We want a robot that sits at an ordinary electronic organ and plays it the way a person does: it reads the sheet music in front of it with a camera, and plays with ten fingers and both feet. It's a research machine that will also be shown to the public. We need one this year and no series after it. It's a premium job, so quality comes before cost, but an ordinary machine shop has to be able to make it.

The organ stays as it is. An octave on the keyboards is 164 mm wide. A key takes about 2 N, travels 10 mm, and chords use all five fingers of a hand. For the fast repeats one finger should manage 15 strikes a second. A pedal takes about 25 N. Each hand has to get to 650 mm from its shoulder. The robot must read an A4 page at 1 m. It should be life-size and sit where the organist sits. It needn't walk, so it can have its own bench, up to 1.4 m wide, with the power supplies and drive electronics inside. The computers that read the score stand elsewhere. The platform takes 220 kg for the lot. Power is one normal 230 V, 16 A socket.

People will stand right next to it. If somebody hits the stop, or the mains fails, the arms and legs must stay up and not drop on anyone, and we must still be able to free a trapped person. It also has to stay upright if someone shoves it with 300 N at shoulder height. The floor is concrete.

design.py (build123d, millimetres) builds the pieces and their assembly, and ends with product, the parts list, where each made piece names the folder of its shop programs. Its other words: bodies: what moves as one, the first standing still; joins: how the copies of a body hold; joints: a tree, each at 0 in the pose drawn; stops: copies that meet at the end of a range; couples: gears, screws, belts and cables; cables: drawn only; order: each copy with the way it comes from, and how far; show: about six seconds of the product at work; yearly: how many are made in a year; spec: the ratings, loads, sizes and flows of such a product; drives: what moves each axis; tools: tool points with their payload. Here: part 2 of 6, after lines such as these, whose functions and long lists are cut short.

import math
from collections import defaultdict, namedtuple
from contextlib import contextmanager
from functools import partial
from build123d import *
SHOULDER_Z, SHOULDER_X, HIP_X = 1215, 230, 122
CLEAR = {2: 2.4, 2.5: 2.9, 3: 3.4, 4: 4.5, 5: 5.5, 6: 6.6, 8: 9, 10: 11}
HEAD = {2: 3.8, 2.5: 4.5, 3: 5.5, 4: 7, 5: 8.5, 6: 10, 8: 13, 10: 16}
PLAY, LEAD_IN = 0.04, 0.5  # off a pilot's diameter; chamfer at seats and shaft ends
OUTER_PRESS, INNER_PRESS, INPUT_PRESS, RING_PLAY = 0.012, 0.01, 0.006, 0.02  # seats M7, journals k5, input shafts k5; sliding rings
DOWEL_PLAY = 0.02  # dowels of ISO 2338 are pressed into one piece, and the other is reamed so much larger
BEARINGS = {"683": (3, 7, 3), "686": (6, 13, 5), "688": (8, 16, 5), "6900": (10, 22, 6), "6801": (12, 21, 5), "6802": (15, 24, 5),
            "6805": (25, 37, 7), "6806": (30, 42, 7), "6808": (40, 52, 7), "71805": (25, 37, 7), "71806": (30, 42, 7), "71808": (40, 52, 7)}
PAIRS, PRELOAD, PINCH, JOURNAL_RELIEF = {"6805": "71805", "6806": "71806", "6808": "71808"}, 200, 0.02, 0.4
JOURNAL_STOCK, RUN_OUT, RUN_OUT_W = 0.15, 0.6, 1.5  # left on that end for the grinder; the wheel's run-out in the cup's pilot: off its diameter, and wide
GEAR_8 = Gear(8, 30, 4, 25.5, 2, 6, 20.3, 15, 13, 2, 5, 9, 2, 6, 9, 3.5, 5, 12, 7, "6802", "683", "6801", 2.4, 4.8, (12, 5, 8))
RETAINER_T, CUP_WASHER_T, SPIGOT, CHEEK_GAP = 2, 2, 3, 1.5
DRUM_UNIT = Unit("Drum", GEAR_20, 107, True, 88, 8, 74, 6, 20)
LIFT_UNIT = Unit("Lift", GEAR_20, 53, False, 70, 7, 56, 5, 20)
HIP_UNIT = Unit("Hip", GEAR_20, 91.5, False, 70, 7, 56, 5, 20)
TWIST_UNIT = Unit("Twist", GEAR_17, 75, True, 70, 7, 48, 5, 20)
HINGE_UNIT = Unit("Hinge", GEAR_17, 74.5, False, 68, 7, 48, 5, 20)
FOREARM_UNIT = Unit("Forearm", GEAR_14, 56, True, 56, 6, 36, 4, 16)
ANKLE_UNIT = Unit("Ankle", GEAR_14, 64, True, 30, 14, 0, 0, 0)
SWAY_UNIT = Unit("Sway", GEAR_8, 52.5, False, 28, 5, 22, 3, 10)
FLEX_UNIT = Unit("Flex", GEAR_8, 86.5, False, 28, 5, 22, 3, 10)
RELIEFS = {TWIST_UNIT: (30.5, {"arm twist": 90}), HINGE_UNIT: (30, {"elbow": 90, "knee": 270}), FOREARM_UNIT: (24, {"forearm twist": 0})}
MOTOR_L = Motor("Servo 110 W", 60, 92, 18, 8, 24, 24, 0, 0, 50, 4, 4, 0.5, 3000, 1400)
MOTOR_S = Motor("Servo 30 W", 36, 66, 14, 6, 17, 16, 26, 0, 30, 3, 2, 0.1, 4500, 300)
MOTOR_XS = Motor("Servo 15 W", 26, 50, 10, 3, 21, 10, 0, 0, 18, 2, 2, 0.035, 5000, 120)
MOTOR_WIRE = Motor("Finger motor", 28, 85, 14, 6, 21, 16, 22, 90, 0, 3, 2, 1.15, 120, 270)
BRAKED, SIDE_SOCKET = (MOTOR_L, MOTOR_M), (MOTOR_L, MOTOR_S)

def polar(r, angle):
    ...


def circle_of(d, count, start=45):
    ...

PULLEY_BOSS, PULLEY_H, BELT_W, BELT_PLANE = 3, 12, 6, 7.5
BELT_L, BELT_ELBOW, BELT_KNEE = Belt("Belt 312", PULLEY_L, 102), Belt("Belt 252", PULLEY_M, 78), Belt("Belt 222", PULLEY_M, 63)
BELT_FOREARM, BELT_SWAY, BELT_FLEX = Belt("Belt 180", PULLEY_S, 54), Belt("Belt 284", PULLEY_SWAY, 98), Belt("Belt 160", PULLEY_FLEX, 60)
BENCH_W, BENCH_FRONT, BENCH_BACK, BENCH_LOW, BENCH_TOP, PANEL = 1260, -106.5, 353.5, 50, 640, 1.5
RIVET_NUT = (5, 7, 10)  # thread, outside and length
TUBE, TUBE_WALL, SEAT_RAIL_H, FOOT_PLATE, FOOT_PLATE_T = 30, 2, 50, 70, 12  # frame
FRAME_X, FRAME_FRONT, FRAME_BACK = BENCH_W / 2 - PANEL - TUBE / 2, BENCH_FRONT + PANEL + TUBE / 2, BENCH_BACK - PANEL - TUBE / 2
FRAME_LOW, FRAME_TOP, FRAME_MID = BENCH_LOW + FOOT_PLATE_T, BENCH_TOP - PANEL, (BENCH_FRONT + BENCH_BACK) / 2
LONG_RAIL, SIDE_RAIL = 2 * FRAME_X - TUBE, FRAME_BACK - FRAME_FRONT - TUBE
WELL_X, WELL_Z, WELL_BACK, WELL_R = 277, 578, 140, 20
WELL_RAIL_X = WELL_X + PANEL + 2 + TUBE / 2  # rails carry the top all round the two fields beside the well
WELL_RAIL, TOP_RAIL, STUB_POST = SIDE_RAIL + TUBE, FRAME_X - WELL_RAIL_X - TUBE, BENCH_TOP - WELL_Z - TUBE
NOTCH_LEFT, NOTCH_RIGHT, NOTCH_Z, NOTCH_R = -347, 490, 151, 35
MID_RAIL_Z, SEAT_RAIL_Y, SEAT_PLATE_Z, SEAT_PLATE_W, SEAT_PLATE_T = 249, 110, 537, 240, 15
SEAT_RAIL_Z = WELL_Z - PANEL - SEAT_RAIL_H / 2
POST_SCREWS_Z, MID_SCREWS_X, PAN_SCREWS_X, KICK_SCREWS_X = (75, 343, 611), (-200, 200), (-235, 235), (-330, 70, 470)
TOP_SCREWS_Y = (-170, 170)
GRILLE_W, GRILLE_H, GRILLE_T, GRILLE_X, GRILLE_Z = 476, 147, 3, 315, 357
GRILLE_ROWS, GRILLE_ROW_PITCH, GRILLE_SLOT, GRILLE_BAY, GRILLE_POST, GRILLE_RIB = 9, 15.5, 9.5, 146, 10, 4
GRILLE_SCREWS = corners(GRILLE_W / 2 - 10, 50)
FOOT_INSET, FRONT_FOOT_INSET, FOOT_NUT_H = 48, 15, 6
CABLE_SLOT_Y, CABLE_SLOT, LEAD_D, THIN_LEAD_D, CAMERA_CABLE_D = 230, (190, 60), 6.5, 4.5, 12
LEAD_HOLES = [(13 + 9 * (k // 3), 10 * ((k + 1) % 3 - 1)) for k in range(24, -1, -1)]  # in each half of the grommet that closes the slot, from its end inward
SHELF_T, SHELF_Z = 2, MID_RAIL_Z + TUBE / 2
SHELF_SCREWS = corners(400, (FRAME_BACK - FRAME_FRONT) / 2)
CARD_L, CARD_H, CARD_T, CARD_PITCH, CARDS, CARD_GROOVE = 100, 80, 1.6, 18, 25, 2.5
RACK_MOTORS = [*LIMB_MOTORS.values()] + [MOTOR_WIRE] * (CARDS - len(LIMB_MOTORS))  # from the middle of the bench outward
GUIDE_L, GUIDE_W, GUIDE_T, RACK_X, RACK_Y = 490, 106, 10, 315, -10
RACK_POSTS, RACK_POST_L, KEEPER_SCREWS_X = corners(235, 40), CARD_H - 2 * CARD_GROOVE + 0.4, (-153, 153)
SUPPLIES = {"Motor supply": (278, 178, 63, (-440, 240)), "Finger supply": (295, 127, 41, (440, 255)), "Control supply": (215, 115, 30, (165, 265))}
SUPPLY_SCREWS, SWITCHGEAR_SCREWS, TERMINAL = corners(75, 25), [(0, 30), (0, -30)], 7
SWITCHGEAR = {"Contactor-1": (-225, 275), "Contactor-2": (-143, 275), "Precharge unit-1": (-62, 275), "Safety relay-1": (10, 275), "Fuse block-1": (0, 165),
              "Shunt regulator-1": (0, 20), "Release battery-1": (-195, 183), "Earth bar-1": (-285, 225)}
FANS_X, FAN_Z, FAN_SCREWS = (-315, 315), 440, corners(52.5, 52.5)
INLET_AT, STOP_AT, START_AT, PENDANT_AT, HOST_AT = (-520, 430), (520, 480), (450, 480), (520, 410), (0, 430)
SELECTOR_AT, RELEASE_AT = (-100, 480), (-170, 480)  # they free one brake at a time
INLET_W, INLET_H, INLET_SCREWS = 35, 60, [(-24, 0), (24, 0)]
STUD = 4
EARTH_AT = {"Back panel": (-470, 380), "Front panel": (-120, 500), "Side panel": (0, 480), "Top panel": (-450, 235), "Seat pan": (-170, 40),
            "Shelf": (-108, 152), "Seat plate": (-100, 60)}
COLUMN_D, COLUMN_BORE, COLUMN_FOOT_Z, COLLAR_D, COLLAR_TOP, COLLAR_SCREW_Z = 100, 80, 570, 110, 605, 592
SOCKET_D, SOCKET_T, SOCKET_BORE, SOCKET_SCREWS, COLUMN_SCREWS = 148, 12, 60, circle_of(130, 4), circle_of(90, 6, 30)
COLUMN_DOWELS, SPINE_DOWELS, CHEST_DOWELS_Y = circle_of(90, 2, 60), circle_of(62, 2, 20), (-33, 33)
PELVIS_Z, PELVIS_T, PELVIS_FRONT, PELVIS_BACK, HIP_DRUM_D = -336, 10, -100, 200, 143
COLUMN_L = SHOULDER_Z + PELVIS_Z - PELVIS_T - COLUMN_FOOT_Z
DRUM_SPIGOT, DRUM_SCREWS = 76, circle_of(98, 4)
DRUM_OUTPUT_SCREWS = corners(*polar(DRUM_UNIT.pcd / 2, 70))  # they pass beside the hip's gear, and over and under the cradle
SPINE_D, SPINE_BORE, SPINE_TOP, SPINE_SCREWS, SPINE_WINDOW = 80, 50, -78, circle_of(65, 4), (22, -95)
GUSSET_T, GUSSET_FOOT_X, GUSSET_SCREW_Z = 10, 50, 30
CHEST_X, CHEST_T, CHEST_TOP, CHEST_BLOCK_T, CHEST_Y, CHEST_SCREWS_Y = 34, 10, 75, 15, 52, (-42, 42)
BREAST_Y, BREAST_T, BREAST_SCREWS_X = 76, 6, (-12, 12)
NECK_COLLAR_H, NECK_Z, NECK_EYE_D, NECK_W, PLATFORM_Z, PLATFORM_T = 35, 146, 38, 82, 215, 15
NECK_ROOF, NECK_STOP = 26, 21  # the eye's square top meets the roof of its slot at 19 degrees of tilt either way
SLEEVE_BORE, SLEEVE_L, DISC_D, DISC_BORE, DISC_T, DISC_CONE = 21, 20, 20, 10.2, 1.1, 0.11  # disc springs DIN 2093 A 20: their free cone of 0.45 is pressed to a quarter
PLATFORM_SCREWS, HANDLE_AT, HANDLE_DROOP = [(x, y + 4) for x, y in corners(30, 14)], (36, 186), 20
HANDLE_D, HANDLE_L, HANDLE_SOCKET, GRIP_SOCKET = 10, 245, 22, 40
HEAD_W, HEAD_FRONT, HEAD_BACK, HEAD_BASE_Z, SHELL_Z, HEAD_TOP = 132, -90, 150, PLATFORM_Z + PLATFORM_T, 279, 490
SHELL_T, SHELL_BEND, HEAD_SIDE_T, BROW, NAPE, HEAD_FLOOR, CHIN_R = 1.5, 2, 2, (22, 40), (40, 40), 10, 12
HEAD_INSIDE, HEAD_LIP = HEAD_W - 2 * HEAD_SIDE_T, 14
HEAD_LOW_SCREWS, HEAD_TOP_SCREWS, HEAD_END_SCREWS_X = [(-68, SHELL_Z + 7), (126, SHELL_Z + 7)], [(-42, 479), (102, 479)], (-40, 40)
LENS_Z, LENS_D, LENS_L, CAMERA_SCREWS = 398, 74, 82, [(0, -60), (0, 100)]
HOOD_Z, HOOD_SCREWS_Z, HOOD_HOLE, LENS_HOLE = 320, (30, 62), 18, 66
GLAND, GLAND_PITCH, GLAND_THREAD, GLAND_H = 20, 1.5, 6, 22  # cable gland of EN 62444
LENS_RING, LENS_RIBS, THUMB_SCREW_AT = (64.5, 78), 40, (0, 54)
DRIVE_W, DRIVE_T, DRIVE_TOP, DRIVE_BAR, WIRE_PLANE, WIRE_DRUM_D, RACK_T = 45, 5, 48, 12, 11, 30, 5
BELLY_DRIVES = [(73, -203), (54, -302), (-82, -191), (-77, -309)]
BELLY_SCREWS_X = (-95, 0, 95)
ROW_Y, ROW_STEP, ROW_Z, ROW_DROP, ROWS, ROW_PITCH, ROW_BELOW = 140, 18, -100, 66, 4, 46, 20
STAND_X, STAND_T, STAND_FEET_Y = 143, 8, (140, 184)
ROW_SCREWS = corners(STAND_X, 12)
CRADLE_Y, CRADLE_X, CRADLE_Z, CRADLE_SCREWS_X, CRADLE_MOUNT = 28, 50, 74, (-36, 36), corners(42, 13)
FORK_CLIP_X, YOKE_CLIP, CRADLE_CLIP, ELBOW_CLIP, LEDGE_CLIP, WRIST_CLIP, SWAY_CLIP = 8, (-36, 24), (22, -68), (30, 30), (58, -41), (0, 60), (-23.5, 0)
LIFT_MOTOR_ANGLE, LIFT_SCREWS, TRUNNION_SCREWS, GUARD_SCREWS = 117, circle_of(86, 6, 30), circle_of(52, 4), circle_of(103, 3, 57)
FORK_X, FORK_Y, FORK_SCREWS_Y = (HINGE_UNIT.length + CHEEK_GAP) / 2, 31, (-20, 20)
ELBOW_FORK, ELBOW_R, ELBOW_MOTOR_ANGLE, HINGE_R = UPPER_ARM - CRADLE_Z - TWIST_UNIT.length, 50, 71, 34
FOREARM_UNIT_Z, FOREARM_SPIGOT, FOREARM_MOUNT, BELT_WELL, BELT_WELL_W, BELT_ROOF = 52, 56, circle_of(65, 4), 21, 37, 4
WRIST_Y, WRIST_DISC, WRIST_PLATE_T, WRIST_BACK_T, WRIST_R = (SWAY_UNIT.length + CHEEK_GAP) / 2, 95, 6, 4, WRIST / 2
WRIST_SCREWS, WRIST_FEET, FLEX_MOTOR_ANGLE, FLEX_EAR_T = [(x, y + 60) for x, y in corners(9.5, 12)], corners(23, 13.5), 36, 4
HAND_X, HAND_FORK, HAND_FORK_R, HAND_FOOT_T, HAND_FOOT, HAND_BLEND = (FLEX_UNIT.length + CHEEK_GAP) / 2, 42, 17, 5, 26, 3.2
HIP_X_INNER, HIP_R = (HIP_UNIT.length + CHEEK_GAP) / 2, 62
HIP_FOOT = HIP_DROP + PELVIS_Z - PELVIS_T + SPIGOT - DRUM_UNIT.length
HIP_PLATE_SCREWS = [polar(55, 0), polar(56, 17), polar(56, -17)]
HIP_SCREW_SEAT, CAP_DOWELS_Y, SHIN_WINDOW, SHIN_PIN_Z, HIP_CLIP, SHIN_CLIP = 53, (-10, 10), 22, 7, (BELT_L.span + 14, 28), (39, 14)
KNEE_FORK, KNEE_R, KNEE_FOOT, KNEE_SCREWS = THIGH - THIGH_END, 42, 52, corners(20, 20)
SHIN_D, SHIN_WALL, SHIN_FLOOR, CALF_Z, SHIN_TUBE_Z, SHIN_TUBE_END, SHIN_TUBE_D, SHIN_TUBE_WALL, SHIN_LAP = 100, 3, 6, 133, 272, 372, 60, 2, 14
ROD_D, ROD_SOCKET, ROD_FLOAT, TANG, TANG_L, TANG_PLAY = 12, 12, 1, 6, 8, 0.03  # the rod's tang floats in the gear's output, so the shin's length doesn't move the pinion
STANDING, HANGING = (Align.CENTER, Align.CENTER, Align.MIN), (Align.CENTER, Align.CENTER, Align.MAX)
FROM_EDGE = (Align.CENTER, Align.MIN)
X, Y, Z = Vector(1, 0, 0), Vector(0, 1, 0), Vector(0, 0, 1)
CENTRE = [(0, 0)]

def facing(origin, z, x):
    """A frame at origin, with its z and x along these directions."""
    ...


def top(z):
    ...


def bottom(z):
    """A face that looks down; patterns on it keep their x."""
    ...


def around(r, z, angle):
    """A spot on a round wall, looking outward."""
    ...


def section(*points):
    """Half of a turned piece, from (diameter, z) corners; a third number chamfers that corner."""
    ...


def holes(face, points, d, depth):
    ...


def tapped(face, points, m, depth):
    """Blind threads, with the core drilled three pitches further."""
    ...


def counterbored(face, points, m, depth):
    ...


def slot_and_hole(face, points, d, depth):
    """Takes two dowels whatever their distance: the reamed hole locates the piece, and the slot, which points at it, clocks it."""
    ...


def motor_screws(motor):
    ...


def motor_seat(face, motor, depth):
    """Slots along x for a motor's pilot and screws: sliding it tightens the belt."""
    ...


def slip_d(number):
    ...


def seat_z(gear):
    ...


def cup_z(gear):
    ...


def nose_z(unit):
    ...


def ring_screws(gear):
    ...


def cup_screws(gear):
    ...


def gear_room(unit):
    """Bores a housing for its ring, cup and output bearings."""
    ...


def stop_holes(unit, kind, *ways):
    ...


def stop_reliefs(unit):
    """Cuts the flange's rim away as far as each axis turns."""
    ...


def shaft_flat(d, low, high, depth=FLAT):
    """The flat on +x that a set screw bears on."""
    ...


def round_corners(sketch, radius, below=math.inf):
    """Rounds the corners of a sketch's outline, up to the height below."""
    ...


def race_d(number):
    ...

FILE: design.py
def make_ring_terminal():
    with BuildPart() as terminal:
        with BuildSketch():
            Circle(4)
            Rectangle(4, 16, align=FROM_EDGE)
            Circle(2.15, mode=Mode.SUBTRACT)
        extrude(amount=0.8)
        with Locations((0, 12, 2.2)):
            Cylinder(2.2, 8, rotation=(90, 0, 0))
    return terminal.part


def lead_d(motor):
    return LEAD_D if motor in BRAKED else THIN_LEAD_D


def make_slot_grommet():
    with BuildPart() as grommet:  # the slits along its rows, through which the plugged leads are laid in, are left out
        with BuildSketch(Plane.XY.offset(-2)):
            SlotOverall(CABLE_SLOT[0] + 1.2, CABLE_SLOT[1] + 1.2)
        extrude(amount=2)
        with BuildSketch():
            SlotOverall(*CABLE_SLOT)
        extrude(amount=PANEL)
        with BuildSketch(Plane.XY.offset(PANEL)):
            SlotOverall(CABLE_SLOT[0] + 10, CABLE_SLOT[1] + 10)
        extrude(amount=2)
        for (x, y), motor in zip(LEAD_HOLES, RACK_MOTORS):
            holes(top(PANEL + 2), [(x, y), (-x, y)], lead_d(motor), PANEL + 4)
        holes(top(PANEL + 2), CENTRE, CAMERA_CABLE_D, PANEL + 4)
    return grommet.part


def make_camera():
    low, front = HEAD_BASE_Z + HEAD_FLOOR, HEAD_FRONT + SHELL_T + 1
    with BuildPart() as camera:
        with Locations((0, 20, low)):
            Box(100, 190, 200, align=STANDING)
        with BuildSketch(Plane.XZ.offset(75)):
            with Locations((0, LENS_Z)):
                Circle(32)
        extrude(amount=-front - 75)
        holes(facing((0, front, LENS_Z), -Y, X), CENTRE, 42, 9)  # M42 x 1 lens mount
        holes(bottom(low), [(x, -y) for x, y in CAMERA_SCREWS], 6, 12)
    return camera.part


def make_lens_barrel():
    d, rings = LENS_D, []
    for z in (22, 40, 62):
        rings += [(d, z), (d - 4, z), (d - 4, z + 2.5), (d, z + 2.5)]
    with BuildPart() as lens:
        revolve(section((36, -8.5), (42, -8.5), (42, -2.5), (60, -2.5), (60, 0.5), (92, 0.5), (92, 7, 2), (d, 7), *rings, (d, LENS_L, 1), (d - 8, LENS_L), (56, LENS_L - 10),
                        (56, LENS_L - 16), (36, LENS_L - 16)), axis=Axis.Z)
        with Locations(top(LENS_RING[0])), PolarLocations(d / 2, LENS_RIBS):  # the ribbed focusing ring
            Box(2, 2.5, LENS_RING[1] - LENS_RING[0], align=STANDING, mode=Mode.SUBTRACT)
    return lens.part


def make_lens_glass():
    with BuildPart() as glass:
        with BuildSketch(Plane.XZ):
            with BuildLine():
                Polyline((0, LENS_L - 6), (0, LENS_L - 16), (28, LENS_L - 16), (28, LENS_L - 12))
                TangentArc((0, LENS_L - 6), (28, LENS_L - 12), tangent=(1, 0))
            make_face()
        revolve(axis=Axis.Z)
    return glass.part


def make_cable_gland():
    with BuildPart() as gland:
        revolve(section((CAMERA_CABLE_D, -GLAND_THREAD), (GLAND, -GLAND_THREAD), (GLAND, 10), (CAMERA_CABLE_D, 10)), axis=Axis.Z)
        revolve(section((CAMERA_CABLE_D, 10), (21, 10), (21, GLAND_H, 2.5), (CAMERA_CABLE_D, GLAND_H)), axis=Axis.Z)
        for z, high in ((0, 4), (8, 9)):  # the hexagons of its body and of its cap nut
            with BuildSketch(Plane.XY.offset(z)):
                RegularPolygon(11, 6, major_radius=False)
                Circle(CAMERA_CABLE_D / 2, mode=Mode.SUBTRACT)
            extrude(amount=high)
    return gland.part


def make_thumb_screw(m, length):
    with BuildPart() as screw:  # DIN 464; its fine knurl is left off
        revolve(section((0, -length), (m, -length), (m, 0), (2 * m, 0), (2 * m, 1.5 * m), (4 * m, 1.5 * m, 0.4), (4 * m, 2.3 * m, 0.4), (0, 2.3 * m)), axis=Axis.Z)
    return screw.part


def make_handle_grip():
    with BuildPart() as grip:
        revolve(section((HANDLE_D + 0.1, 0), (16, 0, 1), (20, 70, 3), (0, 70), (0, GRIP_SOCKET), (HANDLE_D + 0.1, GRIP_SOCKET)), axis=Axis.Z)
    return grip.part


# ================================================================ Gear units
def between_bearings(unit):
    """From the upper face of a pair's outer bearing to the lower face of its inner one."""
    width = BEARINGS[unit.gear.bearing][2]
    return nose_z(unit) + width, cup_z(unit.gear) - RETAINER_T - width


def make_bearing_spacer(unit):
    (low, high), number = between_bearings(unit), unit.gear.bearing
    bore, land = BEARINGS[number][0] + 0.1, round(race_d(number) - 0.6)
    with BuildPart() as spacer_ring:
        revolve(section((bore, 0), (land, 0), (land, high - low), (bore, high - low)), axis=Axis.Z)
    return spacer_ring.part


def journal_end(unit):
    return cup_z(unit.gear) - (RETAINER_T + PINCH) * unit.paired


def make_output_shaft(unit):
    gear, face, nose = unit.gear, -unit.length, nose_z(unit)
    d, land = BEARINGS[gear.bearing][0] + INNER_PRESS, round(race_d(gear.bearing) - 0.6)
    end, (low, high), boss = journal_end(unit), between_bearings(unit), gear.boss_bore - PLAY
    foot = [(boss, end + RUN_OUT_W), (boss - RUN_OUT, end + RUN_OUT_W), (boss - RUN_OUT, end)] if unit.paired else [(boss, end)]
    eased = unit.paired and high - low > 10  # a bearing is pressed over the seats only
    relief = [(d, high - 2), (d - JOURNAL_RELIEF, high - 2), (d - JOURNAL_RELIEF, low + 2), (d, low + 2)] * eased
    pilot = [(unit.pilot - PLAY, face), (unit.pilot - PLAY, face - 3, LEAD_IN), (0, face - 3)] if unit.pilot else [(0, face)]
    with BuildPart() as shaft:
        revolve(section((0, cup_z(gear) + gear.boss_t - 0.5), (boss, cup_z(gear) + gear.boss_t - 0.5, 0.3), *foot, (d, end, LEAD_IN), *relief, (d, nose),
                        (land, nose), (land, nose - 1), (unit.flange, nose - 1, LEAD_IN), (unit.flange, face, LEAD_IN), *pilot), axis=Axis.Z)
        tapped(top(end), cup_screws(gear), gear.boss_m, 2 * gear.boss_m + 0.5)
        if unit is ANKLE_UNIT:  # a socket centres the rod, and a slot turns it by its tang
            holes(bottom(face), CENTRE, ROD_D, ROD_SOCKET - TANG_L + ROD_FLOAT)
            with Locations(top(face)):
                Box(unit.flange, TANG, ROD_SOCKET + ROD_FLOAT, align=STANDING, mode=Mode.SUBTRACT)
        else:
            holes(top(nose - 1), DRUM_OUTPUT_SCREWS if unit is DRUM_UNIT else circle_of(unit.pcd, 4), unit.m, unit.flange_t)
        if unit in RELIEFS:
            stop_reliefs(unit)
    return shaft.part


def make_retainer(gear):
    with BuildPart() as disc:  # clamps both inner rings and their spacer against the shaft's shoulder
        Cylinder(round(race_d(gear.bearing) - 0.6) / 2, RETAINER_T, align=STANDING)
        holes(top(RETAINER_T), CENTRE, gear.boss_bore + 0.2, RETAINER_T)
        holes(top(RETAINER_T), cup_screws(gear), CLEAR[gear.boss_m], RETAINER_T)
    return disc.part


def cup_washer_t(gear):
    return 1 if gear is GEAR_8 else CUP_WASHER_T


def make_cup_washer(gear):
    with BuildPart() as disc:
        Cylinder(gear.boss / 2 + 0.5, cup_washer_t(gear), align=STANDING)
        holes(top(cup_washer_t(gear)), cup_screws(gear), CLEAR[gear.boss_m], cup_washer_t(gear))
    return disc.part


def cover_rim_z(gear):
    return -gear.ring_m - 0.5


def cover_outline(gear):
    """From the edge of the relief over the wave generator, round the rim, to the boss inside the screws."""
    boss = gear.ring_pcd - HEAD[gear.ring_m] - 1.5
    return [(gear.teeth_d + 0.7, 1 - gear.cover), (gear.teeth_d + 0.7, -gear.cover), (gear.ring - PLAY, -gear.cover, 0.3), (gear.ring - PLAY, cover_rim_z(gear), 0.3),
            (boss, cover_rim_z(gear)), (boss, 0, 0.3)]


def make_bearing_cover(gear):
    _, outside, width = BEARINGS[gear.input_bearing]
    seat, low, lip = slip_d(gear.input_bearing), 1 - gear.cover, outside - (1 if gear is GEAR_8 else 2)
    land = round(race_d(gear.trunnion) - 0.6) if gear.trunnion else gear.neck + 3
    with BuildPart() as cover:  # its neck carries the input shaft inside, and the fork's cheek outside
        revolve(section(*cover_outline(gear), (land, 0), (land, 1), (gear.neck, 1), (gear.neck, gear.neck_h, LEAD_IN), (seat, gear.neck_h, 0.3), (seat, gear.neck_h - width),
                        (lip, gear.neck_h - width), (lip, low + width), (seat, low + width), (seat, low, 0.3)), axis=Axis.Z)
        holes(top(cover_rim_z(gear)), ring_screws(gear), CLEAR[gear.ring_m], gear.cover)
    return cover.part


def make_motor_cover(gear, motor):
    with BuildPart() as cover:
        revolve(section(*cover_outline(gear), (motor.pilot + PLAY, 0, 0.3), (motor.pilot + PLAY, 1 - gear.cover)), axis=Axis.Z)
        holes(top(cover_rim_z(gear)), ring_screws(gear), CLEAR[gear.ring_m], gear.cover)
        counterbored(bottom(1 - gear.cover), motor_screws(motor), motor.m, gear.cover)
    return cover.part


def make_input_shaft(gear):
    d, collar = BEARINGS[gear.input_bearing][0], round(race_d(gear.input_bearing) - 0.3)
    low, high, hub = seat_z(gear) - gear.hub_h, gear.neck_h + PULLEY_H, d - PLAY / 2  # wave generator and pulley slide on
    with BuildPart() as shaft:
        revolve(section((0, low), (hub, low, 0.3), (hub, -gear.cover - 0.5), (collar, -gear.cover - 0.5), (collar, 1 - gear.cover),
                        (d + INPUT_PRESS, 1 - gear.cover), (d + INPUT_PRESS, gear.neck_h), (hub, gear.neck_h + 1), (hub, high, 0.3), (0, high)), axis=Axis.Z)
        shaft_flat(d, low, seat_z(gear) + 1.5)
        shaft_flat(d, gear.neck_h + PULLEY_BOSS + 1, high)
    return shaft.part


def drum(unit, outline):
    """A turned housing: its outline from the input face to the nose, bored for its unit."""
    revolve(section((0, outline[0][1]), *outline, (0, nose_z(unit))), axis=Axis.Z)
    gear_room(unit)


def drum_nose():
    nose = nose_z(DRUM_UNIT)
    return [(60, nose + 7), (60, nose, LEAD_IN)]


def make_shoulder_drum():
    with BuildPart() as housing:
        drum(DRUM_UNIT, [(DRUM_SPIGOT - PLAY, 0, LEAD_IN), (DRUM_SPIGOT - PLAY, -SPIGOT), (122, -SPIGOT, 1), (122, -23), (100, -42), (100, nose_z(DRUM_UNIT) + 7, 1.5), *drum_nose()])
        tapped(top(-SPIGOT), DRUM_SCREWS, 6, 12)
    return housing.part


def make_hip_drum():
    with BuildPart() as housing:
        drum(DRUM_UNIT, [(DRUM_SPIGOT - PLAY, 0, LEAD_IN), (DRUM_SPIGOT - PLAY, -SPIGOT), (HIP_DRUM_D, -SPIGOT, 1), (HIP_DRUM_D, -19, 1), (HIP_DRUM_D - 4, -19), (HIP_DRUM_D - 4, -34, 1.5),
                         (112, -34), (112, -54), (96, -70), (96, nose_z(DRUM_UNIT) + 7, 1.5), *drum_nose()])
        tapped(top(-SPIGOT), DRUM_SCREWS, 6, 12)
    return housing.part


def make_lift_housing():
    with BuildPart() as housing:
        drum(LIFT_UNIT, [(DRUM_SPIGOT - PLAY, 0, LEAD_IN), (DRUM_SPIGOT - PLAY, -SPIGOT), (98, -SPIGOT, 1), (98, -24, 1), (80, -24), (80, nose_z(LIFT_UNIT), 2)])
        tapped(top(-SPIGOT), LIFT_SCREWS, 4, 10)
    return housing.part


def make_twist_housing():
    with BuildPart() as housing:
        drum(TWIST_UNIT, [(104, 0, 1), (104, -12, 1), (98, -12), (98, -17), (82, -32), (82, nose_z(TWIST_UNIT), 1.5)])
        tapped(top(0), CRADLE_MOUNT, 4, 10)
        stop_holes(TWIST_UNIT, "arm twist", 1, -1)  # one for each arm
    return housing.part


def make_forearm_housing():
    with BuildPart() as housing:
        drum(FOREARM_UNIT, [(FOREARM_SPIGOT - PLAY, 0, LEAD_IN), (FOREARM_SPIGOT - PLAY, -SPIGOT), (72, -SPIGOT, LEAD_IN), (72, -9, LEAD_IN), (59, -9), (59, nose_z(FOREARM_UNIT), 1)])
        holes(top(-SPIGOT), FOREARM_MOUNT, CLEAR[3], 6)
        stop_holes(FOREARM_UNIT, "forearm twist", 1)
    return housing.part


def make_ankle_housing():
    rim = SHIN_D - 2 * SHIN_WALL - 0.1
    with BuildPart() as housing:  # its rim joins shin cup and calf
        drum(ANKLE_UNIT, [(rim, 10, LEAD_IN), (rim, -10, LEAD_IN), (56, -10), (56, -30), (46, -36), (46, nose_z(ANKLE_UNIT), 1)])
        holes(top(10), CENTRE, 78, 10)
        for angle in range(0, 360, 90):
            holes(around(rim / 2, 5, angle), CENTRE, 4, 9)
            tapped(around(rim / 2, -5, angle), CENTRE, 4, 7)
    return housing.part


def make_hip_housing():
    depth = -nose_z(HIP_UNIT)
    with BuildPart() as housing:
        with BuildSketch() as outline:
            Circle(HIP_R)
            Polygon((56, 20), (44, HIP_FOOT), (-44, HIP_FOOT), (-56, 20), align=None)
            fillet(outline.vertices().filter_by_position(Axis.Y, 10, HIP_FOOT - 5), 20)
        extrude(amount=-depth)
        gear_room(HIP_UNIT)
        foot = facing((0, HIP_FOOT, CHEEK_GAP - HIP_X_INNER), Y, Z)
        holes(foot, CENTRE, DRUM_UNIT.pilot, 4)
        holes(foot, DRUM_OUTPUT_SCREWS, CLEAR[DRUM_UNIT.m], HIP_SCREW_SEAT)
        holes(foot * top(-HIP_SCREW_SEAT), DRUM_OUTPUT_SCREWS, HEAD[DRUM_UNIT.m] + 1, 2 * HIP_R)  # the screws go in from below
        tapped(top(0), [(way * x, y) for x, y in HIP_PLATE_SCREWS for way in (1, -1)], 4, 10)  # both sides, so that it suits either leg
    return housing.part


def make_knee_housing():
    with BuildPart() as housing:
        with BuildSketch():
            Circle(HINGE_R)
            Rectangle(2 * HINGE_R, KNEE_FOOT, align=(Align.CENTER, Align.MAX))
        extrude(amount=nose_z(HINGE_UNIT))
        gear_room(HINGE_UNIT)
        foot = facing((0, -KNEE_FOOT, CHEEK_GAP - FORK_X), -Y, X)
        holes(foot, CENTRE, 20, 4)
        tapped(foot, KNEE_SCREWS, 5, 12)
        stop_holes(HINGE_UNIT, "knee", 1, -1)  # one for each leg
    return housing.part


def make_elbow_housing(side=1):
    """Carries the forearm's unit under its foot, and that unit's motor on a ledge behind; the belt runs in a well between them."""
    low, ledge, reach = FOREARM_UNIT_Z + SPIGOT, FOREARM_UNIT_Z - BELT_WELL - BELT_ROOF, BELT_FOREARM.span + 21
    foot = facing((0, -low, CHEEK_GAP - FORK_X), -Y, X)
    with BuildPart() as housing:
        with BuildSketch() as outline:
            Circle(HINGE_R)
            Polygon((-HINGE_R, 0), (-HINGE_R, -low), (reach, -low), (reach, -ledge), (0, -ledge), align=None)
            fillet(outline.vertices().filter_by_position(Axis.X, 10, HINGE_R - 1), 6.5)
        extrude(amount=nose_z(HINGE_UNIT))
        gear_room(HINGE_UNIT)
        holes(foot, CENTRE, FOREARM_SPIGOT, SPIGOT + 0.5)
        with BuildSketch(foot):
            with Locations((reach / 2, 0)):
                SlotCenterToCenter(reach, BELT_WELL_W)
        extrude(amount=-SPIGOT - BELT_WELL, mode=Mode.SUBTRACT)
        motor_seat(foot * Pos(BELT_FOREARM.span, 0), MOTOR_S, low - ledge)
        tapped(foot, FOREARM_MOUNT, 3, 8)
        stop_holes(HINGE_UNIT, "elbow", -1)
        tapped(Pos(*LEDGE_CLIP) * bottom(nose_z(HINGE_UNIT)), CENTRE, 4, 7)
        if side < 0:
            mirror(about=Plane.YZ, mode=Mode.REPLACE)
    return housing.part


def make_sway_housing():
    with BuildPart() as housing:
        with BuildSketch() as outline:
            Circle(WRIST_R)
            Rectangle(2 * WRIST_R, WRIST_R, align=(Align.CENTER, Align.MAX))
            with Locations((0, -WRIST_R)):
                Rectangle(56, 5, align=FROM_EDGE)
        extrude(amount=nose_z(SWAY_UNIT))
        gear_room(SWAY_UNIT)
        foot = facing((0, -WRIST_R, CHEEK_GAP - WRIST_Y), -Y, X)
        holes(foot, WRIST_FEET, CLEAR[3], 5)
        holes(foot, [SWAY_CLIP], 4, 5)
    return housing.part


def make_flex_housing():
    motor = polar(BELT_FLEX.span, FLEX_MOTOR_ANGLE)
    with BuildPart() as housing:
        with BuildSketch():
            Circle(WRIST_R)
            Rectangle(2 * WRIST_R, WRIST_R, align=FROM_EDGE)
        extrude(amount=nose_z(FLEX_UNIT))
        with BuildSketch() as ear:  # carries the motor
            with BuildLine():
                tip = CenterArc(motor, 14, -63, 235)
                Polyline(tip @ 1, (31.5, WRIST_R), (0, WRIST_R), (0, 0), (WRIST_R, 0), (WRIST_R, 7), tip @ 0)
            make_face()
            fillet(ear.vertices().filter_by_position(Axis.X, WRIST_R - 1, 32).filter_by_position(Axis.Y, 1, WRIST_R + 1), 8.5)
        extrude(amount=-FLEX_EAR_T)
        gear_room(FLEX_UNIT)
        motor_seat(Pos(*motor) * Rot(0, 0, FLEX_MOTOR_ANGLE), MOTOR_XS, FLEX_EAR_T)
        tapped(facing((0, WRIST_R, CHEEK_GAP - HAND_X), Y, Z), WRIST_FEET, 3, 6.5)
    return housing.part


# ================================================================ Bench
def tube(length, height=TUBE):
    """Rectangular tube along x, square by default."""
    with BuildSketch(Plane.YZ) as walls:
        RectangleRounded(TUBE, height, 3)
        RectangleRounded(TUBE - 2 * TUBE_WALL, height - 2 * TUBE_WALL, 1, mode=Mode.SUBTRACT)
    extrude(walls.sketch, amount=length / 2, both=True)


def nut_holes(way, places, height=TUBE):
    holes(facing(way * (height if way == Z else TUBE) / 2, way, X), [(x, 0) for x in places], RIVET_NUT[1], TUBE_WALL)


def make_corner_post():
    with BuildPart() as post:
        tube(FRAME_TOP - FRAME_LOW)
        for way in (Y, Z):
            nut_holes(way, [z - (FRAME_TOP + FRAME_LOW) / 2 for z in POST_SCREWS_Z])
    return post.part


def make_side_rail():
    with BuildPart() as rail:
        tube(SIDE_RAIL)
        nut_holes(Z, TOP_SCREWS_Y)
    return rail.part


def make_back_rail():
    with BuildPart() as rail:
        tube(LONG_RAIL)
        nut_holes(Z, MID_SCREWS_X)
        nut_holes(Y, [0])
    return rail.part


def make_shelf_rail():
    with BuildPart() as rail:
        tube(LONG_RAIL)
        nut_holes(Z, [x for x, y in SHELF_SCREWS if y > 0])
        nut_holes(-Y, MID_SCREWS_X)
        nut_holes(Y, KICK_SCREWS_X)
    return rail.part

def make_seat_rail():
    with BuildPart() as rail:
        tube(LONG_RAIL, SEAT_RAIL_H)
        nut_holes(Z, PAN_SCREWS_X, SEAT_RAIL_H)
        nut_holes(-Y, [0])
    return rail.part


def make_lead_rail():
    with BuildPart() as rail:
        tube(LONG_RAIL)
    return rail.part


def make_well_rail():
    with BuildPart() as rail:
        tube(WELL_RAIL)
        nut_holes(Z, [y + TUBE / 2 for y in TOP_SCREWS_Y])
    return rail.part


def make_top_rail():
    with BuildPart() as rail:
        tube(TOP_RAIL)
    return rail.part


def make_stub_post():
    with BuildPart() as post:
        tube(STUB_POST)
    return post.part


def make_foot_plate(inset):
    """Its corner at -x, -y lies under the post; turned over, it suits the other end of the bench."""
    with BuildPart() as plate:
        with BuildSketch():
            RectangleRounded(FOOT_PLATE, FOOT_PLATE, 3)
        extrude(amount=FOOT_PLATE_T)
        holes(top(FOOT_PLATE_T), [(FOOT_INSET - FOOT_PLATE / 2, inset - FOOT_PLATE / 2)], 12, FOOT_PLATE_T)
    return plate.part


def make_seat_plate():
    with BuildPart() as plate:
        with BuildSketch():
            with Locations((0, FRAME_FRONT + TUBE / 2)):
                Rectangle(SEAT_PLATE_W, SEAT_RAIL_Y - FRAME_FRONT - TUBE, align=FROM_EDGE)
        extrude(amount=SEAT_PLATE_T)
        holes(top(SEAT_PLATE_T), CENTRE, SOCKET_BORE, SEAT_PLATE_T)
        holes(top(SEAT_PLATE_T), SOCKET_SCREWS, 10, SEAT_PLATE_T)
        tapped(Pos(*EARTH_AT["Seat plate"]) * bottom(0), CENTRE, 4, 8)
    return plate.part


def screw_holes(points, m=5):
    with Locations(*points):
        Circle(CLEAR[m] / 2, mode=Mode.SUBTRACT)


def stud_hole(panel):
    with Locations(EARTH_AT[panel]):
        Circle(STUD / 2, mode=Mode.SUBTRACT)


FRONT_SCREWS = [(way * FRAME_X, z) for way in (1, -1) for z in POST_SCREWS_Z] + [(x, MID_RAIL_Z) for x in MID_SCREWS_X] + [(0, SEAT_RAIL_Z)]
BACK_SCREWS = FRONT_SCREWS[:-1] + [(0, FRAME_TOP - TUBE / 2)]
SIDE_SCREWS = [(way * (FRAME_BACK - FRAME_FRONT) / 2, z) for way in (1, -1) for z in POST_SCREWS_Z]
TOP_SCREWS = [(way * x, FRAME_MID + y) for way in (1, -1) for x in (FRAME_X, WELL_RAIL_X) for y in TOP_SCREWS_Y] + [(x, FRAME_BACK) for x in MID_SCREWS_X]
PAN_SCREWS = [(x, y) for x in PAN_SCREWS_X for y in (FRAME_FRONT, SEAT_RAIL_Y)]
KICK_SCREWS = [(x, MID_RAIL_Z) for x in KICK_SCREWS_X]


def make_front_panel():
    with BuildPart() as panel:
        with BuildSketch():
            with Locations((0, BENCH_LOW)):
                Rectangle(BENCH_W, BENCH_TOP - BENCH_LOW, align=FROM_EDGE)
            with Locations((0, WELL_Z)):
                RectangleRounded(2 * WELL_X, 200, WELL_R, align=FROM_EDGE, mode=Mode.SUBTRACT)
            with Locations((NOTCH_LEFT, NOTCH_Z)):  # room for the organ's pedals
                RectangleRounded(NOTCH_RIGHT - NOTCH_LEFT, 200, NOTCH_R, align=(Align.MIN, Align.MAX), mode=Mode.SUBTRACT)
            with Locations((GRILLE_X, GRILLE_Z), (-GRILLE_X, GRILLE_Z)):
                RectangleRounded(GRILLE_W - 40, GRILLE_H - 10, 3, mode=Mode.SUBTRACT)
                with Locations(*GRILLE_SCREWS):
                    Circle(1.6, mode=Mode.SUBTRACT)
            screw_holes(FRONT_SCREWS)
            stud_hole("Front panel")
        extrude(amount=PANEL)
    return panel.part


def make_back_panel():
    with BuildPart() as panel:
        with BuildSketch():
            with Locations((0, BENCH_LOW)):
                Rectangle(BENCH_W, BENCH_TOP - BENCH_LOW, align=FROM_EDGE)
            with Locations(*[(x, FAN_Z) for x in FANS_X]):
                for row in range(-5, 6):
                    with Locations((0, 10 * row)):
                        SlotOverall(2 * math.floor(math.sqrt(56**2 - (10 * row) ** 2)), 6, mode=Mode.SUBTRACT)
                screw_holes(FAN_SCREWS, 5)
            with Locations(INLET_AT):
                RectangleRounded(INLET_W, INLET_H, 0.5, mode=Mode.SUBTRACT)
                with Locations(*INLET_SCREWS):
                    Circle(1.3, mode=Mode.SUBTRACT)
            with Locations(STOP_AT, START_AT, PENDANT_AT, HOST_AT, SELECTOR_AT, RELEASE_AT):
                Circle(22.3 / 2, mode=Mode.SUBTRACT)
            screw_holes(BACK_SCREWS)
            stud_hole("Back panel")
        extrude(amount=PANEL)
    return panel.part


def make_side_panel():
    with BuildPart() as panel:
        with BuildSketch():
            with Locations((0, BENCH_LOW)):
                Rectangle(BENCH_BACK - BENCH_FRONT - 2 * PANEL, FRAME_TOP - BENCH_LOW, align=FROM_EDGE)
            screw_holes(SIDE_SCREWS)
            stud_hole("Side panel")
        extrude(amount=PANEL)
    return panel.part


def make_top_panel():
    with BuildPart() as panel:
        with BuildSketch():
            with Locations((0, FRAME_MID)):
                Rectangle(BENCH_W, BENCH_BACK - BENCH_FRONT - 2 * PANEL)
            with Locations((0, WELL_BACK)):
                RectangleRounded(2 * WELL_X, 400, 2, align=(Align.CENTER, Align.MAX), mode=Mode.SUBTRACT)
            with Locations((0, CABLE_SLOT_Y)):
                SlotOverall(*CABLE_SLOT, mode=Mode.SUBTRACT)
            screw_holes(TOP_SCREWS)
            stud_hole("Top panel")
        extrude(amount=PANEL)
    return panel.part


PAN_BEND, PAN_H = 2, FRAME_TOP - WELL_Z + PANEL


def bent_up(reach):
    """Section of a wall that is folded up from a floor, with its inner face at reach."""
    with BuildSketch() as wall:
        with Locations((reach - PAN_BEND, PANEL + PAN_BEND)):
            Circle(PAN_BEND + PANEL)
            Circle(PAN_BEND, mode=Mode.SUBTRACT)
            Rectangle(10, 10, align=(Align.MIN, Align.MAX), mode=Mode.INTERSECT)
        with Locations((reach, PANEL + PAN_BEND)):
            Rectangle(PANEL, PAN_H - PANEL - PAN_BEND, align=(Align.MIN, Align.MIN))
    return wall.sketch


def make_seat_pan():
    front, back, half = BENCH_FRONT + PANEL, WELL_BACK - PAN_BEND, WELL_X - PAN_BEND
    with BuildPart() as pan:
        with BuildSketch():
            with Locations((0, front)):
                Rectangle(2 * half, back - front, align=FROM_EDGE)
            Circle(COLLAR_D / 2 + 1, mode=Mode.SUBTRACT)
            screw_holes(PAN_SCREWS)
            stud_hole("Seat pan")
        extrude(amount=PANEL)
        for way in (1, -1):
            extrude(facing((0, front, 0), -way * Y, way * X) * bent_up(WELL_X), amount=back - front - 2, dir=Y)
        extrude(facing((2 - half, 0, 0), X, Y) * bent_up(WELL_BACK), amount=2 * half - 4, dir=X)
    return pan.part


def make_kick_panel():
    with BuildPart() as panel:
        with BuildSketch():
            with Locations((NOTCH_LEFT - 40, BENCH_LOW)):
                RectangleRounded(NOTCH_RIGHT - NOTCH_LEFT + 80, SHELF_Z - 3 - BENCH_LOW, 3, align=(Align.MIN, Align.MIN))
            screw_holes(KICK_SCREWS)
        extrude(amount=PANEL)
    return panel.part


def make_grille():
    slot = (GRILLE_BAY - GRILLE_POST - GRILLE_RIB) / 2
    with BuildPart() as grille:
        with BuildSketch():
            RectangleRounded(GRILLE_W, GRILLE_H, 2)
            with GridLocations(GRILLE_BAY, GRILLE_ROW_PITCH, 3, GRILLE_ROWS), GridLocations(slot + GRILLE_RIB, 0, 2, 1):
                Rectangle(slot, GRILLE_SLOT, mode=Mode.SUBTRACT)
            screw_holes(GRILLE_SCREWS, 4)
        extrude(amount=GRILLE_T)
    return grille.part


def make_shelf():
    with BuildPart() as shelf:
        with BuildSketch():
            with Locations((0, FRAME_MID)):
                RectangleRounded(LONG_RAIL - 12, FRAME_BACK - FRAME_FRONT + TUBE - 2, 3)
                screw_holes(SHELF_SCREWS)
            with Locations((RACK_X, RACK_Y), (-RACK_X, RACK_Y)):
                screw_holes(RACK_POSTS, 4)
            with Locations(*[size[3] for size in SUPPLIES.values()]):
                screw_holes(SUPPLY_SCREWS, 4)
            with Locations(*SWITCHGEAR.values()):
                screw_holes(SWITCHGEAR_SCREWS, 4)
            stud_hole("Shelf")
        extrude(amount=SHELF_T)
    return shelf.part


def make_card_guide():
    with BuildPart() as guide:  # the grooves are open toward +y
        Box(GUIDE_L, GUIDE_W, GUIDE_T, align=STANDING)
        with BuildSketch(Plane.XY.offset(GUIDE_T)):
            with Locations((0, GUIDE_W / 2 - CARD_L - 1.2)), GridLocations(CARD_PITCH, 0, CARDS, 1):
                RectangleRounded(2.2, GUIDE_W, 1.05, align=FROM_EDGE)
        extrude(amount=-CARD_GROOVE, mode=Mode.SUBTRACT)
        holes(top(GUIDE_T), RACK_POSTS, CLEAR[4], GUIDE_T)
        tapped(facing((0, GUIDE_W / 2, GUIDE_T / 2), Y, X), [(x, 0) for x in KEEPER_SCREWS_X], 3, 10)
    return guide.part


def spacer(d, length, m):
    revolve(section((0, 0), (d, 0, 0.3), (d, length, 0.3), (0, length)), axis=Axis.Z)
    tapped(top(length), CENTRE, m, 3 * m)
    tapped(bottom(0), CENTRE, m, 3 * m)


def make_rack_post():
    with BuildPart() as post:
        spacer(10, RACK_POST_L, 4)
    return post.part


def make_card_keeper():
    with BuildPart() as strip:
        with BuildSketch():
            RectangleRounded(GUIDE_L - 30, GUIDE_T, 1)
            screw_holes([(x, 0) for x in KEEPER_SCREWS_X], 3)
        extrude(amount=2)
    return strip.part


def make_axis_card():
    with BuildPart() as card:  # processor and bridge amplifier of one axis
        Box(CARD_L, CARD_H, CARD_T, align=STANDING)
    return card.part


# ================================================================ Trunk and head
SOCKET_Z = SEAT_PLATE_Z + SEAT_PLATE_T
COLLAR_ANGLES = (270, 30, 150)


def make_column_socket():
    floor, high = COLUMN_FOOT_Z - SOCKET_Z, COLLAR_TOP - SOCKET_Z
    with BuildPart() as socket:
        revolve(section((SOCKET_BORE, 0), (SOCKET_D, 0, 1), (SOCKET_D, SOCKET_T, 1), (COLLAR_D, SOCKET_T), (COLLAR_D, high, 1), (COLUMN_D + 0.2, high, 1), (COLUMN_D + 0.2, floor),
                        (SOCKET_BORE, floor)), axis=Axis.Z)
        holes(top(SOCKET_T), SOCKET_SCREWS, CLEAR[10], SOCKET_T)
        counterbored(bottom(0), COLUMN_SCREWS, 5, floor)
        for angle in COLLAR_ANGLES:
            holes(around(COLLAR_D / 2, COLLAR_SCREW_Z - SOCKET_Z, angle), CENTRE, CLEAR[8], 8)
    return socket.part


def make_column():
    with BuildPart() as column:
        revolve(section((COLUMN_BORE, 0), (COLUMN_D, 0), (COLUMN_D, COLUMN_L), (COLUMN_BORE, COLUMN_L)), axis=Axis.Z)
        tapped(top(COLUMN_L), COLUMN_SCREWS, 5, 12)
        tapped(bottom(0), COLUMN_SCREWS, 5, 9)
        holes(top(COLUMN_L), COLUMN_DOWELS, 5, 8)
        for angle in COLLAR_ANGLES:
            holes(around(COLUMN_D / 2, COLLAR_SCREW_Z - COLUMN_FOOT_Z, angle), CENTRE, 8, 12)
    return column.part


STAND_FEET = [(way * STAND_X, y) for way in (1, -1) for y in STAND_FEET_Y]
GUSSET_FEET = [(GUSSET_FOOT_X, 0), (-GUSSET_FOOT_X, 0)]


def make_pelvis_plate():
    with BuildPart() as plate:
        with BuildSketch() as outline:
            SlotCenterToCenter(2 * HIP_X, HIP_DRUM_D)
            Polygon((-156, 0), (-156, PELVIS_BACK), (156, PELVIS_BACK), (156, 0), align=None)
            Polygon((-145, -40), (-110, PELVIS_FRONT), (110, PELVIS_FRONT), (145, -40), align=None)
            round_corners(outline, 8)
            with Locations((0, 150)):
                SlotOverall(150, 60, mode=Mode.SUBTRACT)  # for the leads
        extrude(amount=PELVIS_T)
        face = top(PELVIS_T)
        holes(face, CENTRE, SPINE_BORE, PELVIS_T)
        holes(face, SPINE_SCREWS, CLEAR[6], PELVIS_T)
        holes(face, COLUMN_SCREWS, CLEAR[5], PELVIS_T)
        for pair in (COLUMN_DOWELS, SPINE_DOWELS):
            slot_and_hole(face, pair, 5, PELVIS_T)
        holes(face, STAND_FEET, CLEAR[4], PELVIS_T)
        counterbored(bottom(0), GUSSET_FEET, 4, PELVIS_T)
        for x in (HIP_X, -HIP_X):
            holes(face, [(x, 0)], DRUM_SPIGOT, PELVIS_T)
            holes(face * Pos(x, 0), DRUM_SCREWS, CLEAR[6], PELVIS_T)
            motor_seat(face * Pos(x, BELT_L.span) * Rot(0, 0, 90), MOTOR_L, PELVIS_T)
        tapped(facing((0, PELVIS_FRONT, PELVIS_T / 2), -Y, X), [(x, 0) for x in BELLY_SCREWS_X], 4, 10)
    return plate.part


def make_spine():
    length = SPINE_TOP - PELVIS_Z
    with BuildPart() as spine:
        revolve(section((SPINE_BORE, 0), (SPINE_D, 0), (SPINE_D, length), (SPINE_BORE, length)), axis=Axis.Z)
        tapped(top(length), SPINE_SCREWS, 6, 14)
        tapped(bottom(0), SPINE_SCREWS, 6, 14)
        for z in (8, length):
            holes(top(z), SPINE_DOWELS, 5, 8)
        holes(around(SPINE_D / 2, SPINE_WINDOW[1] - PELVIS_Z, 90), CENTRE, SPINE_WINDOW[0], SPINE_D)
        for angle in (0, 180):
            holes(around(SPINE_D / 2, GUSSET_SCREW_Z, angle), CENTRE, 4, 17)
    return spine.part


def make_gusset():
    root = SPINE_D / 2
    with BuildPart() as gusset:
        with BuildSketch():
            Polygon((root, 0), (root + 28, 0), (root + 28, 4), (root + 7, 24), (root + 7, 36), (root, 36), align=None)
        extrude(amount=GUSSET_T)
        holes(facing((root + 7, GUSSET_SCREW_Z, GUSSET_T / 2), X, Y), CENTRE, CLEAR[4], 7)
        tapped(facing((GUSSET_FOOT_X, 0, GUSSET_T / 2), -Y, X), CENTRE, 4, 8)
    return gusset.part


def chest_block(low):
    """A block between the chest plates, with their threads."""
    with Locations((0, 0, low)):
        Box(2 * CHEST_X, 2 * CHEST_Y, CHEST_BLOCK_T, align=STANDING)
    for way in (1, -1):
        tapped(facing((way * CHEST_X, 0, low + CHEST_BLOCK_T / 2), way * X, Y), [(y, 0) for y in CHEST_SCREWS_Y], 6, 12)
    tapped(facing((0, -CHEST_Y, low + CHEST_BLOCK_T / 2), -Y, X), [(x, 0) for x in BREAST_SCREWS_X], 4, 8)


def make_chest_floor():
    with BuildPart() as floor:
        chest_block(0)
        with BuildSketch():  # four ribs that reach down round the spine
            with GridLocations(34, 0, 2, 1):
                Rectangle(12, 90)
            Circle(SPINE_D / 2 + 0.2, mode=Mode.SUBTRACT)
        extrude(amount=-50)
        holes(top(CHEST_BLOCK_T), SPINE_SCREWS, CLEAR[6], CHEST_BLOCK_T)
        holes(top(CHEST_BLOCK_T), CENTRE, SPINE_BORE, CHEST_BLOCK_T)
        slot_and_hole(top(CHEST_BLOCK_T), SPINE_DOWELS, 5, CHEST_BLOCK_T)
        for way in (X, -X):
            holes(facing(way * CHEST_X + Z * CHEST_BLOCK_T / 2, way, Y), [(y, 0) for y in CHEST_DOWELS_Y], 5, 8)
    return floor.part


def make_chest_roof():
    with BuildPart() as roof:
        chest_block(0)
        holes(top(CHEST_BLOCK_T), CENTRE, CLEAR[8], CHEST_BLOCK_T)
    return roof.part


CHEST_SCREWS = [(y, z) for y in CHEST_SCREWS_Y for z in (SPINE_TOP + CHEST_BLOCK_T / 2, CHEST_TOP - CHEST_BLOCK_T / 2)]
CHEST_DOWELS = [(y, SPINE_TOP + CHEST_BLOCK_T / 2) for y in CHEST_DOWELS_Y]


def make_chest_plate():
    with BuildPart() as plate:
        with BuildSketch() as outline:
            Polygon((-CHEST_Y - 3, SPINE_TOP), (CHEST_Y + 3, SPINE_TOP), (BELT_L.span + 34, -24), (BELT_L.span + 34, 24), (CHEST_Y + 3, CHEST_TOP), (-CHEST_Y - 3, CHEST_TOP),
                    (-72, 35), (-72, -35), align=None)
            round_corners(outline, 10)
        extrude(amount=CHEST_T)
        holes(top(CHEST_T), CENTRE, DRUM_SPIGOT, CHEST_T)
        holes(top(CHEST_T), DRUM_SCREWS + CHEST_SCREWS, CLEAR[6], CHEST_T)
        holes(top(CHEST_T), CHEST_DOWELS, 5 + DOWEL_PLAY, CHEST_T)
        motor_seat(top(CHEST_T) * Pos(BELT_L.span, 0), MOTOR_L, CHEST_T)
    return plate.part


BREAST_SCREWS = [(x, z) for x in BREAST_SCREWS_X for y, z in CHEST_SCREWS if y > 0]


def make_breast_cover():
    back, face, land = -CHEST_Y, -CHEST_Y - BREAST_T, CHEST_BLOCK_T + 2
    with BuildPart() as cover:
        with BuildSketch(Plane.YZ) as outline:
            with BuildLine():
                Polyline((face, SPINE_TOP + land), (face, SPINE_TOP), (back, SPINE_TOP), (back, CHEST_TOP), (face, CHEST_TOP), (face, CHEST_TOP - land))
                ThreePointArc((face, CHEST_TOP - land), (-BREAST_Y, 0), (face, SPINE_TOP + land))
            make_face()
            fillet(outline.vertices().filter_by_position(Axis.Y, SPINE_TOP + 1, CHEST_TOP - 1), 10.5)
        extrude(amount=CHEST_X - 0.2, both=True)
        holes(facing((0, face, 0), -Y, X), BREAST_SCREWS, CLEAR[4], BREAST_T)
    return cover.part


def make_neck_collar():
    with BuildPart() as collar:
        revolve(section((CLEAR[8], 0), (44, 0), (44, 14), (52, 14, 1), (52, NECK_COLLAR_H, 2), (CLEAR[8], NECK_COLLAR_H)), axis=Axis.Z)
    return collar.part


def make_neck_eye():
    stem = NECK_Z - CHEST_TOP - NECK_COLLAR_H
    with BuildPart() as eye:
        with BuildSketch() as outline:
            Circle(NECK_EYE_D / 2)
            Rectangle(NECK_EYE_D, NECK_STOP, align=FROM_EDGE)
            Rectangle(24, stem, align=(Align.CENTER, Align.MAX))
            fillet(outline.vertices().filter_by_position(Axis.Y, 1 - stem, -1), 6.5)
        extrude(amount=NECK_EYE_D)
        holes(top(NECK_EYE_D), CENTRE, 10.2, NECK_EYE_D)
        tapped(facing((0, -stem, NECK_EYE_D / 2), -Y, X), CENTRE, 8, 18)
    return eye.part


HANDLE_SEAT = facing((0, *HANDLE_AT), (0, *polar(1, -HANDLE_DROOP)), X)
THROAT = Vector(0, -28, 184), Vector(0, -18, PLATFORM_Z)  # the bracket's sloping front
NECK_SCREW = facing((THROAT[0] + THROAT[1]) / 2, (THROAT[1] - THROAT[0]).cross(-X), X)


def make_neck_bracket():
    lean = polar(11, 90 - HANDLE_DROOP)
    with BuildPart() as bracket:  # a tripod's friction head: disc springs press a sleeve on the eye, and the eye on the other cheek
        with BuildSketch(Plane.YZ):
            with BuildLine():
                Polyline((-28, NECK_Z), *[(corner.Y, corner.Z) for corner in THROAT], (28, PLATFORM_Z), (HANDLE_AT[0] + lean[0], HANDLE_AT[1] + lean[1]),
                         (HANDLE_AT[0] - lean[0], HANDLE_AT[1] - lean[1]), (27, NECK_Z - 7))
                ThreePointArc((27, NECK_Z - 7), (0, NECK_Z - 28), (-28, NECK_Z))
            make_face()
        extrude(amount=NECK_W / 2, both=True)
        with Locations((-0.1, 0, NECK_Z + NECK_ROOF)):
            Box(NECK_EYE_D + 0.2, 100, 80, align=HANGING, mode=Mode.SUBTRACT)
        bolt = facing((NECK_W / 2, 0, NECK_Z), X, Y)
        holes(bolt, CENTRE, 10.2, NECK_W)
        holes(bolt, CENTRE, HEAD[10] + 0.5, 10)
        holes(facing((-NECK_W / 2, 0, NECK_Z), -X, Y), CENTRE, SLEEVE_BORE, NECK_W / 2)
        tapped(top(PLATFORM_Z), PLATFORM_SCREWS, 5, 12)
        holes(HANDLE_SEAT, CENTRE, HANDLE_D + 0.1, HANDLE_SOCKET)
        tapped(NECK_SCREW, CENTRE, 4, 7)
    return bracket.part


def make_neck_sleeve():
    with BuildPart() as sleeve:
        revolve(section((10.2, 0), (SLEEVE_BORE - 0.2, 0, 0.3), (SLEEVE_BORE - 0.2, SLEEVE_L, 0.3), (10.2, SLEEVE_L)), axis=Axis.Z)
    return sleeve.part


def make_tilt_handle():
    with BuildPart() as rod:
        revolve(section((0, -HANDLE_SOCKET), (HANDLE_D, -HANDLE_SOCKET, LEAD_IN), (HANDLE_D, HANDLE_L, LEAD_IN), (0, HANDLE_L)), axis=Axis.Z)
    return rod.part


def make_head_platform():
    with BuildPart() as platform:
        with BuildSketch():
            with Locations((0, 22)):
                RectangleRounded(90, 96, 8)
            screw_holes(PLATFORM_SCREWS + [THUMB_SCREW_AT])
        extrude(amount=PLATFORM_T)
    return platform.part


def make_head_base():
    front, back, high = HEAD_FRONT + SHELL_T, HEAD_BACK - SHELL_T, SHELL_Z + HEAD_LIP
    with BuildPart() as base:
        with Locations((0, (front + back) / 2, HEAD_BASE_Z)):
            Box(HEAD_INSIDE, back - front, high - HEAD_BASE_Z, align=STANDING)
        fillet(base.edges().filter_by(Axis.X).group_by(Axis.Z)[0], CHIN_R)
        with BuildSketch(Plane.XY.offset(high)):
            with Locations((0, (front + back) / 2)):
                RectangleRounded(HEAD_INSIDE - 12, back - front - 12, 11)
        extrude(amount=HEAD_BASE_Z + HEAD_FLOOR - high, mode=Mode.SUBTRACT)
        counterbored(top(HEAD_BASE_Z + HEAD_FLOOR), PLATFORM_SCREWS, 5, HEAD_FLOOR)
        holes(top(HEAD_BASE_Z + HEAD_FLOOR), CAMERA_SCREWS, CLEAR[6], HEAD_FLOOR)
        holes(top(HEAD_BASE_Z + HEAD_FLOOR), [THUMB_SCREW_AT], 5, HEAD_FLOOR)
        for way in (1, -1):
            holes(facing((way * HEAD_INSIDE / 2, 0, 0), way * X, way * Y), [(way * y, z) for y, z in HEAD_LOW_SCREWS], 3, 6)
        for y, way in ((front, -1), (back, 1)):
            holes(facing((0, y, HEAD_LOW_SCREWS[0][1]), way * Y, X), [(x, 0) for x in HEAD_END_SCREWS_X], 3, 6)
    return base.part


HEAD_OUTLINE = [(HEAD_FRONT, SHELL_Z), (HEAD_FRONT, HEAD_TOP - BROW[1]), (HEAD_FRONT + BROW[0], HEAD_TOP), (HEAD_BACK - NAPE[0], HEAD_TOP), (HEAD_BACK, HEAD_TOP - NAPE[1]), (HEAD_BACK, SHELL_Z)]


def head_outline(low=SHELL_Z):
    with BuildSketch() as outline:
        Polygon((HEAD_FRONT, low), *HEAD_OUTLINE[1:-1], (HEAD_BACK, low), align=None)
        fillet(outline.vertices().filter_by_position(Axis.Y, SHELL_Z + 1, HEAD_TOP), SHELL_BEND + SHELL_T)
    return outline.sketch


def make_head_shell():
    with BuildPart() as shell:  # one strip: face, brow, crown, nape and back
        with BuildSketch(Plane.YZ):
            add(head_outline())
            offset(head_outline(SHELL_Z - 10), amount=-SHELL_T, mode=Mode.SUBTRACT)
        extrude(amount=HEAD_INSIDE / 2, both=True)
        face, back = facing((0, HEAD_FRONT, 0), -Y, X), facing((0, HEAD_BACK, 0), Y, -X)
        holes(face, [(0, LENS_Z)], LENS_HOLE, SHELL_T)
        holes(back, [(0, HOOD_Z + z) for z in HOOD_SCREWS_Z], CLEAR[3], SHELL_T)
        holes(back, [(0, HOOD_Z + sum(HOOD_SCREWS_Z) / 2)], HOOD_HOLE, SHELL_T)
        for wall in (face, back):
            holes(wall, [(x, HEAD_LOW_SCREWS[0][1]) for x in HEAD_END_SCREWS_X], CLEAR[3], SHELL_T)
    return shell.part


def make_head_side():
    with BuildPart() as side:
        with BuildSketch():
            add(head_outline())
            screw_holes(HEAD_LOW_SCREWS + HEAD_TOP_SCREWS, 3)
        extrude(amount=HEAD_SIDE_T)
    return side.part


def make_head_post():
    with BuildPart() as post:
        spacer(8, HEAD_INSIDE, 3)
    return post.part


HOOD_MOUTH = facing((0, 30, 26), (0, 1, -1), X)


def make_cable_hood():
    with BuildPart() as hood:
        with BuildSketch(Plane.YZ):
            Polygon((0, 6), (10, 6), (50, 46), (10, 74), (0, 74), align=None)
        extrude(amount=25, both=True)
        back = facing((0, 0, 0), -Y, X)
        tapped(back, [(0, z) for z in HOOD_SCREWS_Z], 3, 7)
        holes(back, [(0, sum(HOOD_SCREWS_Z) / 2)], HOOD_HOLE, 24)
        with Locations(back * Pos(0, sum(HOOD_SCREWS_Z) / 2, -24)):
            Cone(0, HOOD_HOLE / 2, 0.3 * HOOD_HOLE, align=HANGING, mode=Mode.SUBTRACT)  # the drill's point
        holes(HOOD_MOUTH, CENTRE, GLAND, GLAND_THREAD + 2)
        holes(HOOD_MOUTH, CENTRE, GLAND - GLAND_PITCH, 26)
    return hood.part


# ================================================================ Wire drives
def drive_holes(face, thickness):
    holes(face, CENTRE, MOTOR_WIRE.pilot + 0.25, thickness)
    holes(face, motor_screws(MOTOR_WIRE), CLEAR[3], thickness)


def make_belly_rack():
    low = PELVIS_Z - PELVIS_T
    with BuildPart() as rack:
        with BuildSketch() as outline:
            with Locations((0, low)):
                Rectangle(210, 15, align=FROM_EDGE)
            for (x1, z1), (x0, z0) in (BELLY_DRIVES[:2], BELLY_DRIVES[2:]):
                Polygon((x0 + 20, low), (x0 + 20, z0 + 30), (x1 + 20, z1 - 20), (x1 + 20, z1 + 22), (x1 - 20, z1 + 22), (x1 - 20, z1 - 20), (x0 - 20, z0 + 30), (x0 - 20, low), align=None)
            round_corners(outline, 3)
            screw_holes([(x, low + PELVIS_T / 2) for x in BELLY_SCREWS_X], 4)
        extrude(amount=RACK_T)
        for place in BELLY_DRIVES:
            drive_holes(top(RACK_T) * Pos(*place), RACK_T)
    return rack.part


ROW_PLACES = [(ROW_PITCH * (k - 2.5), 0) for k in range(6)]


def make_drive_bar():
    with BuildPart() as bar:
        with BuildSketch():
            with Locations((0, -ROW_BELOW)):
                RectangleRounded(2 * STAND_X + STAND_T, ROW_DROP, 2, align=FROM_EDGE)
            screw_holes(ROW_SCREWS, 3)
        extrude(amount=RACK_T)
        for place in ROW_PLACES:
            drive_holes(top(RACK_T) * Pos(*place), RACK_T)
    return bar.part


def row_at(row):
    """Y of a row's seat, and the height of its drums."""
    return ROW_Y + row * ROW_STEP, ROW_Z - row * ROW_DROP
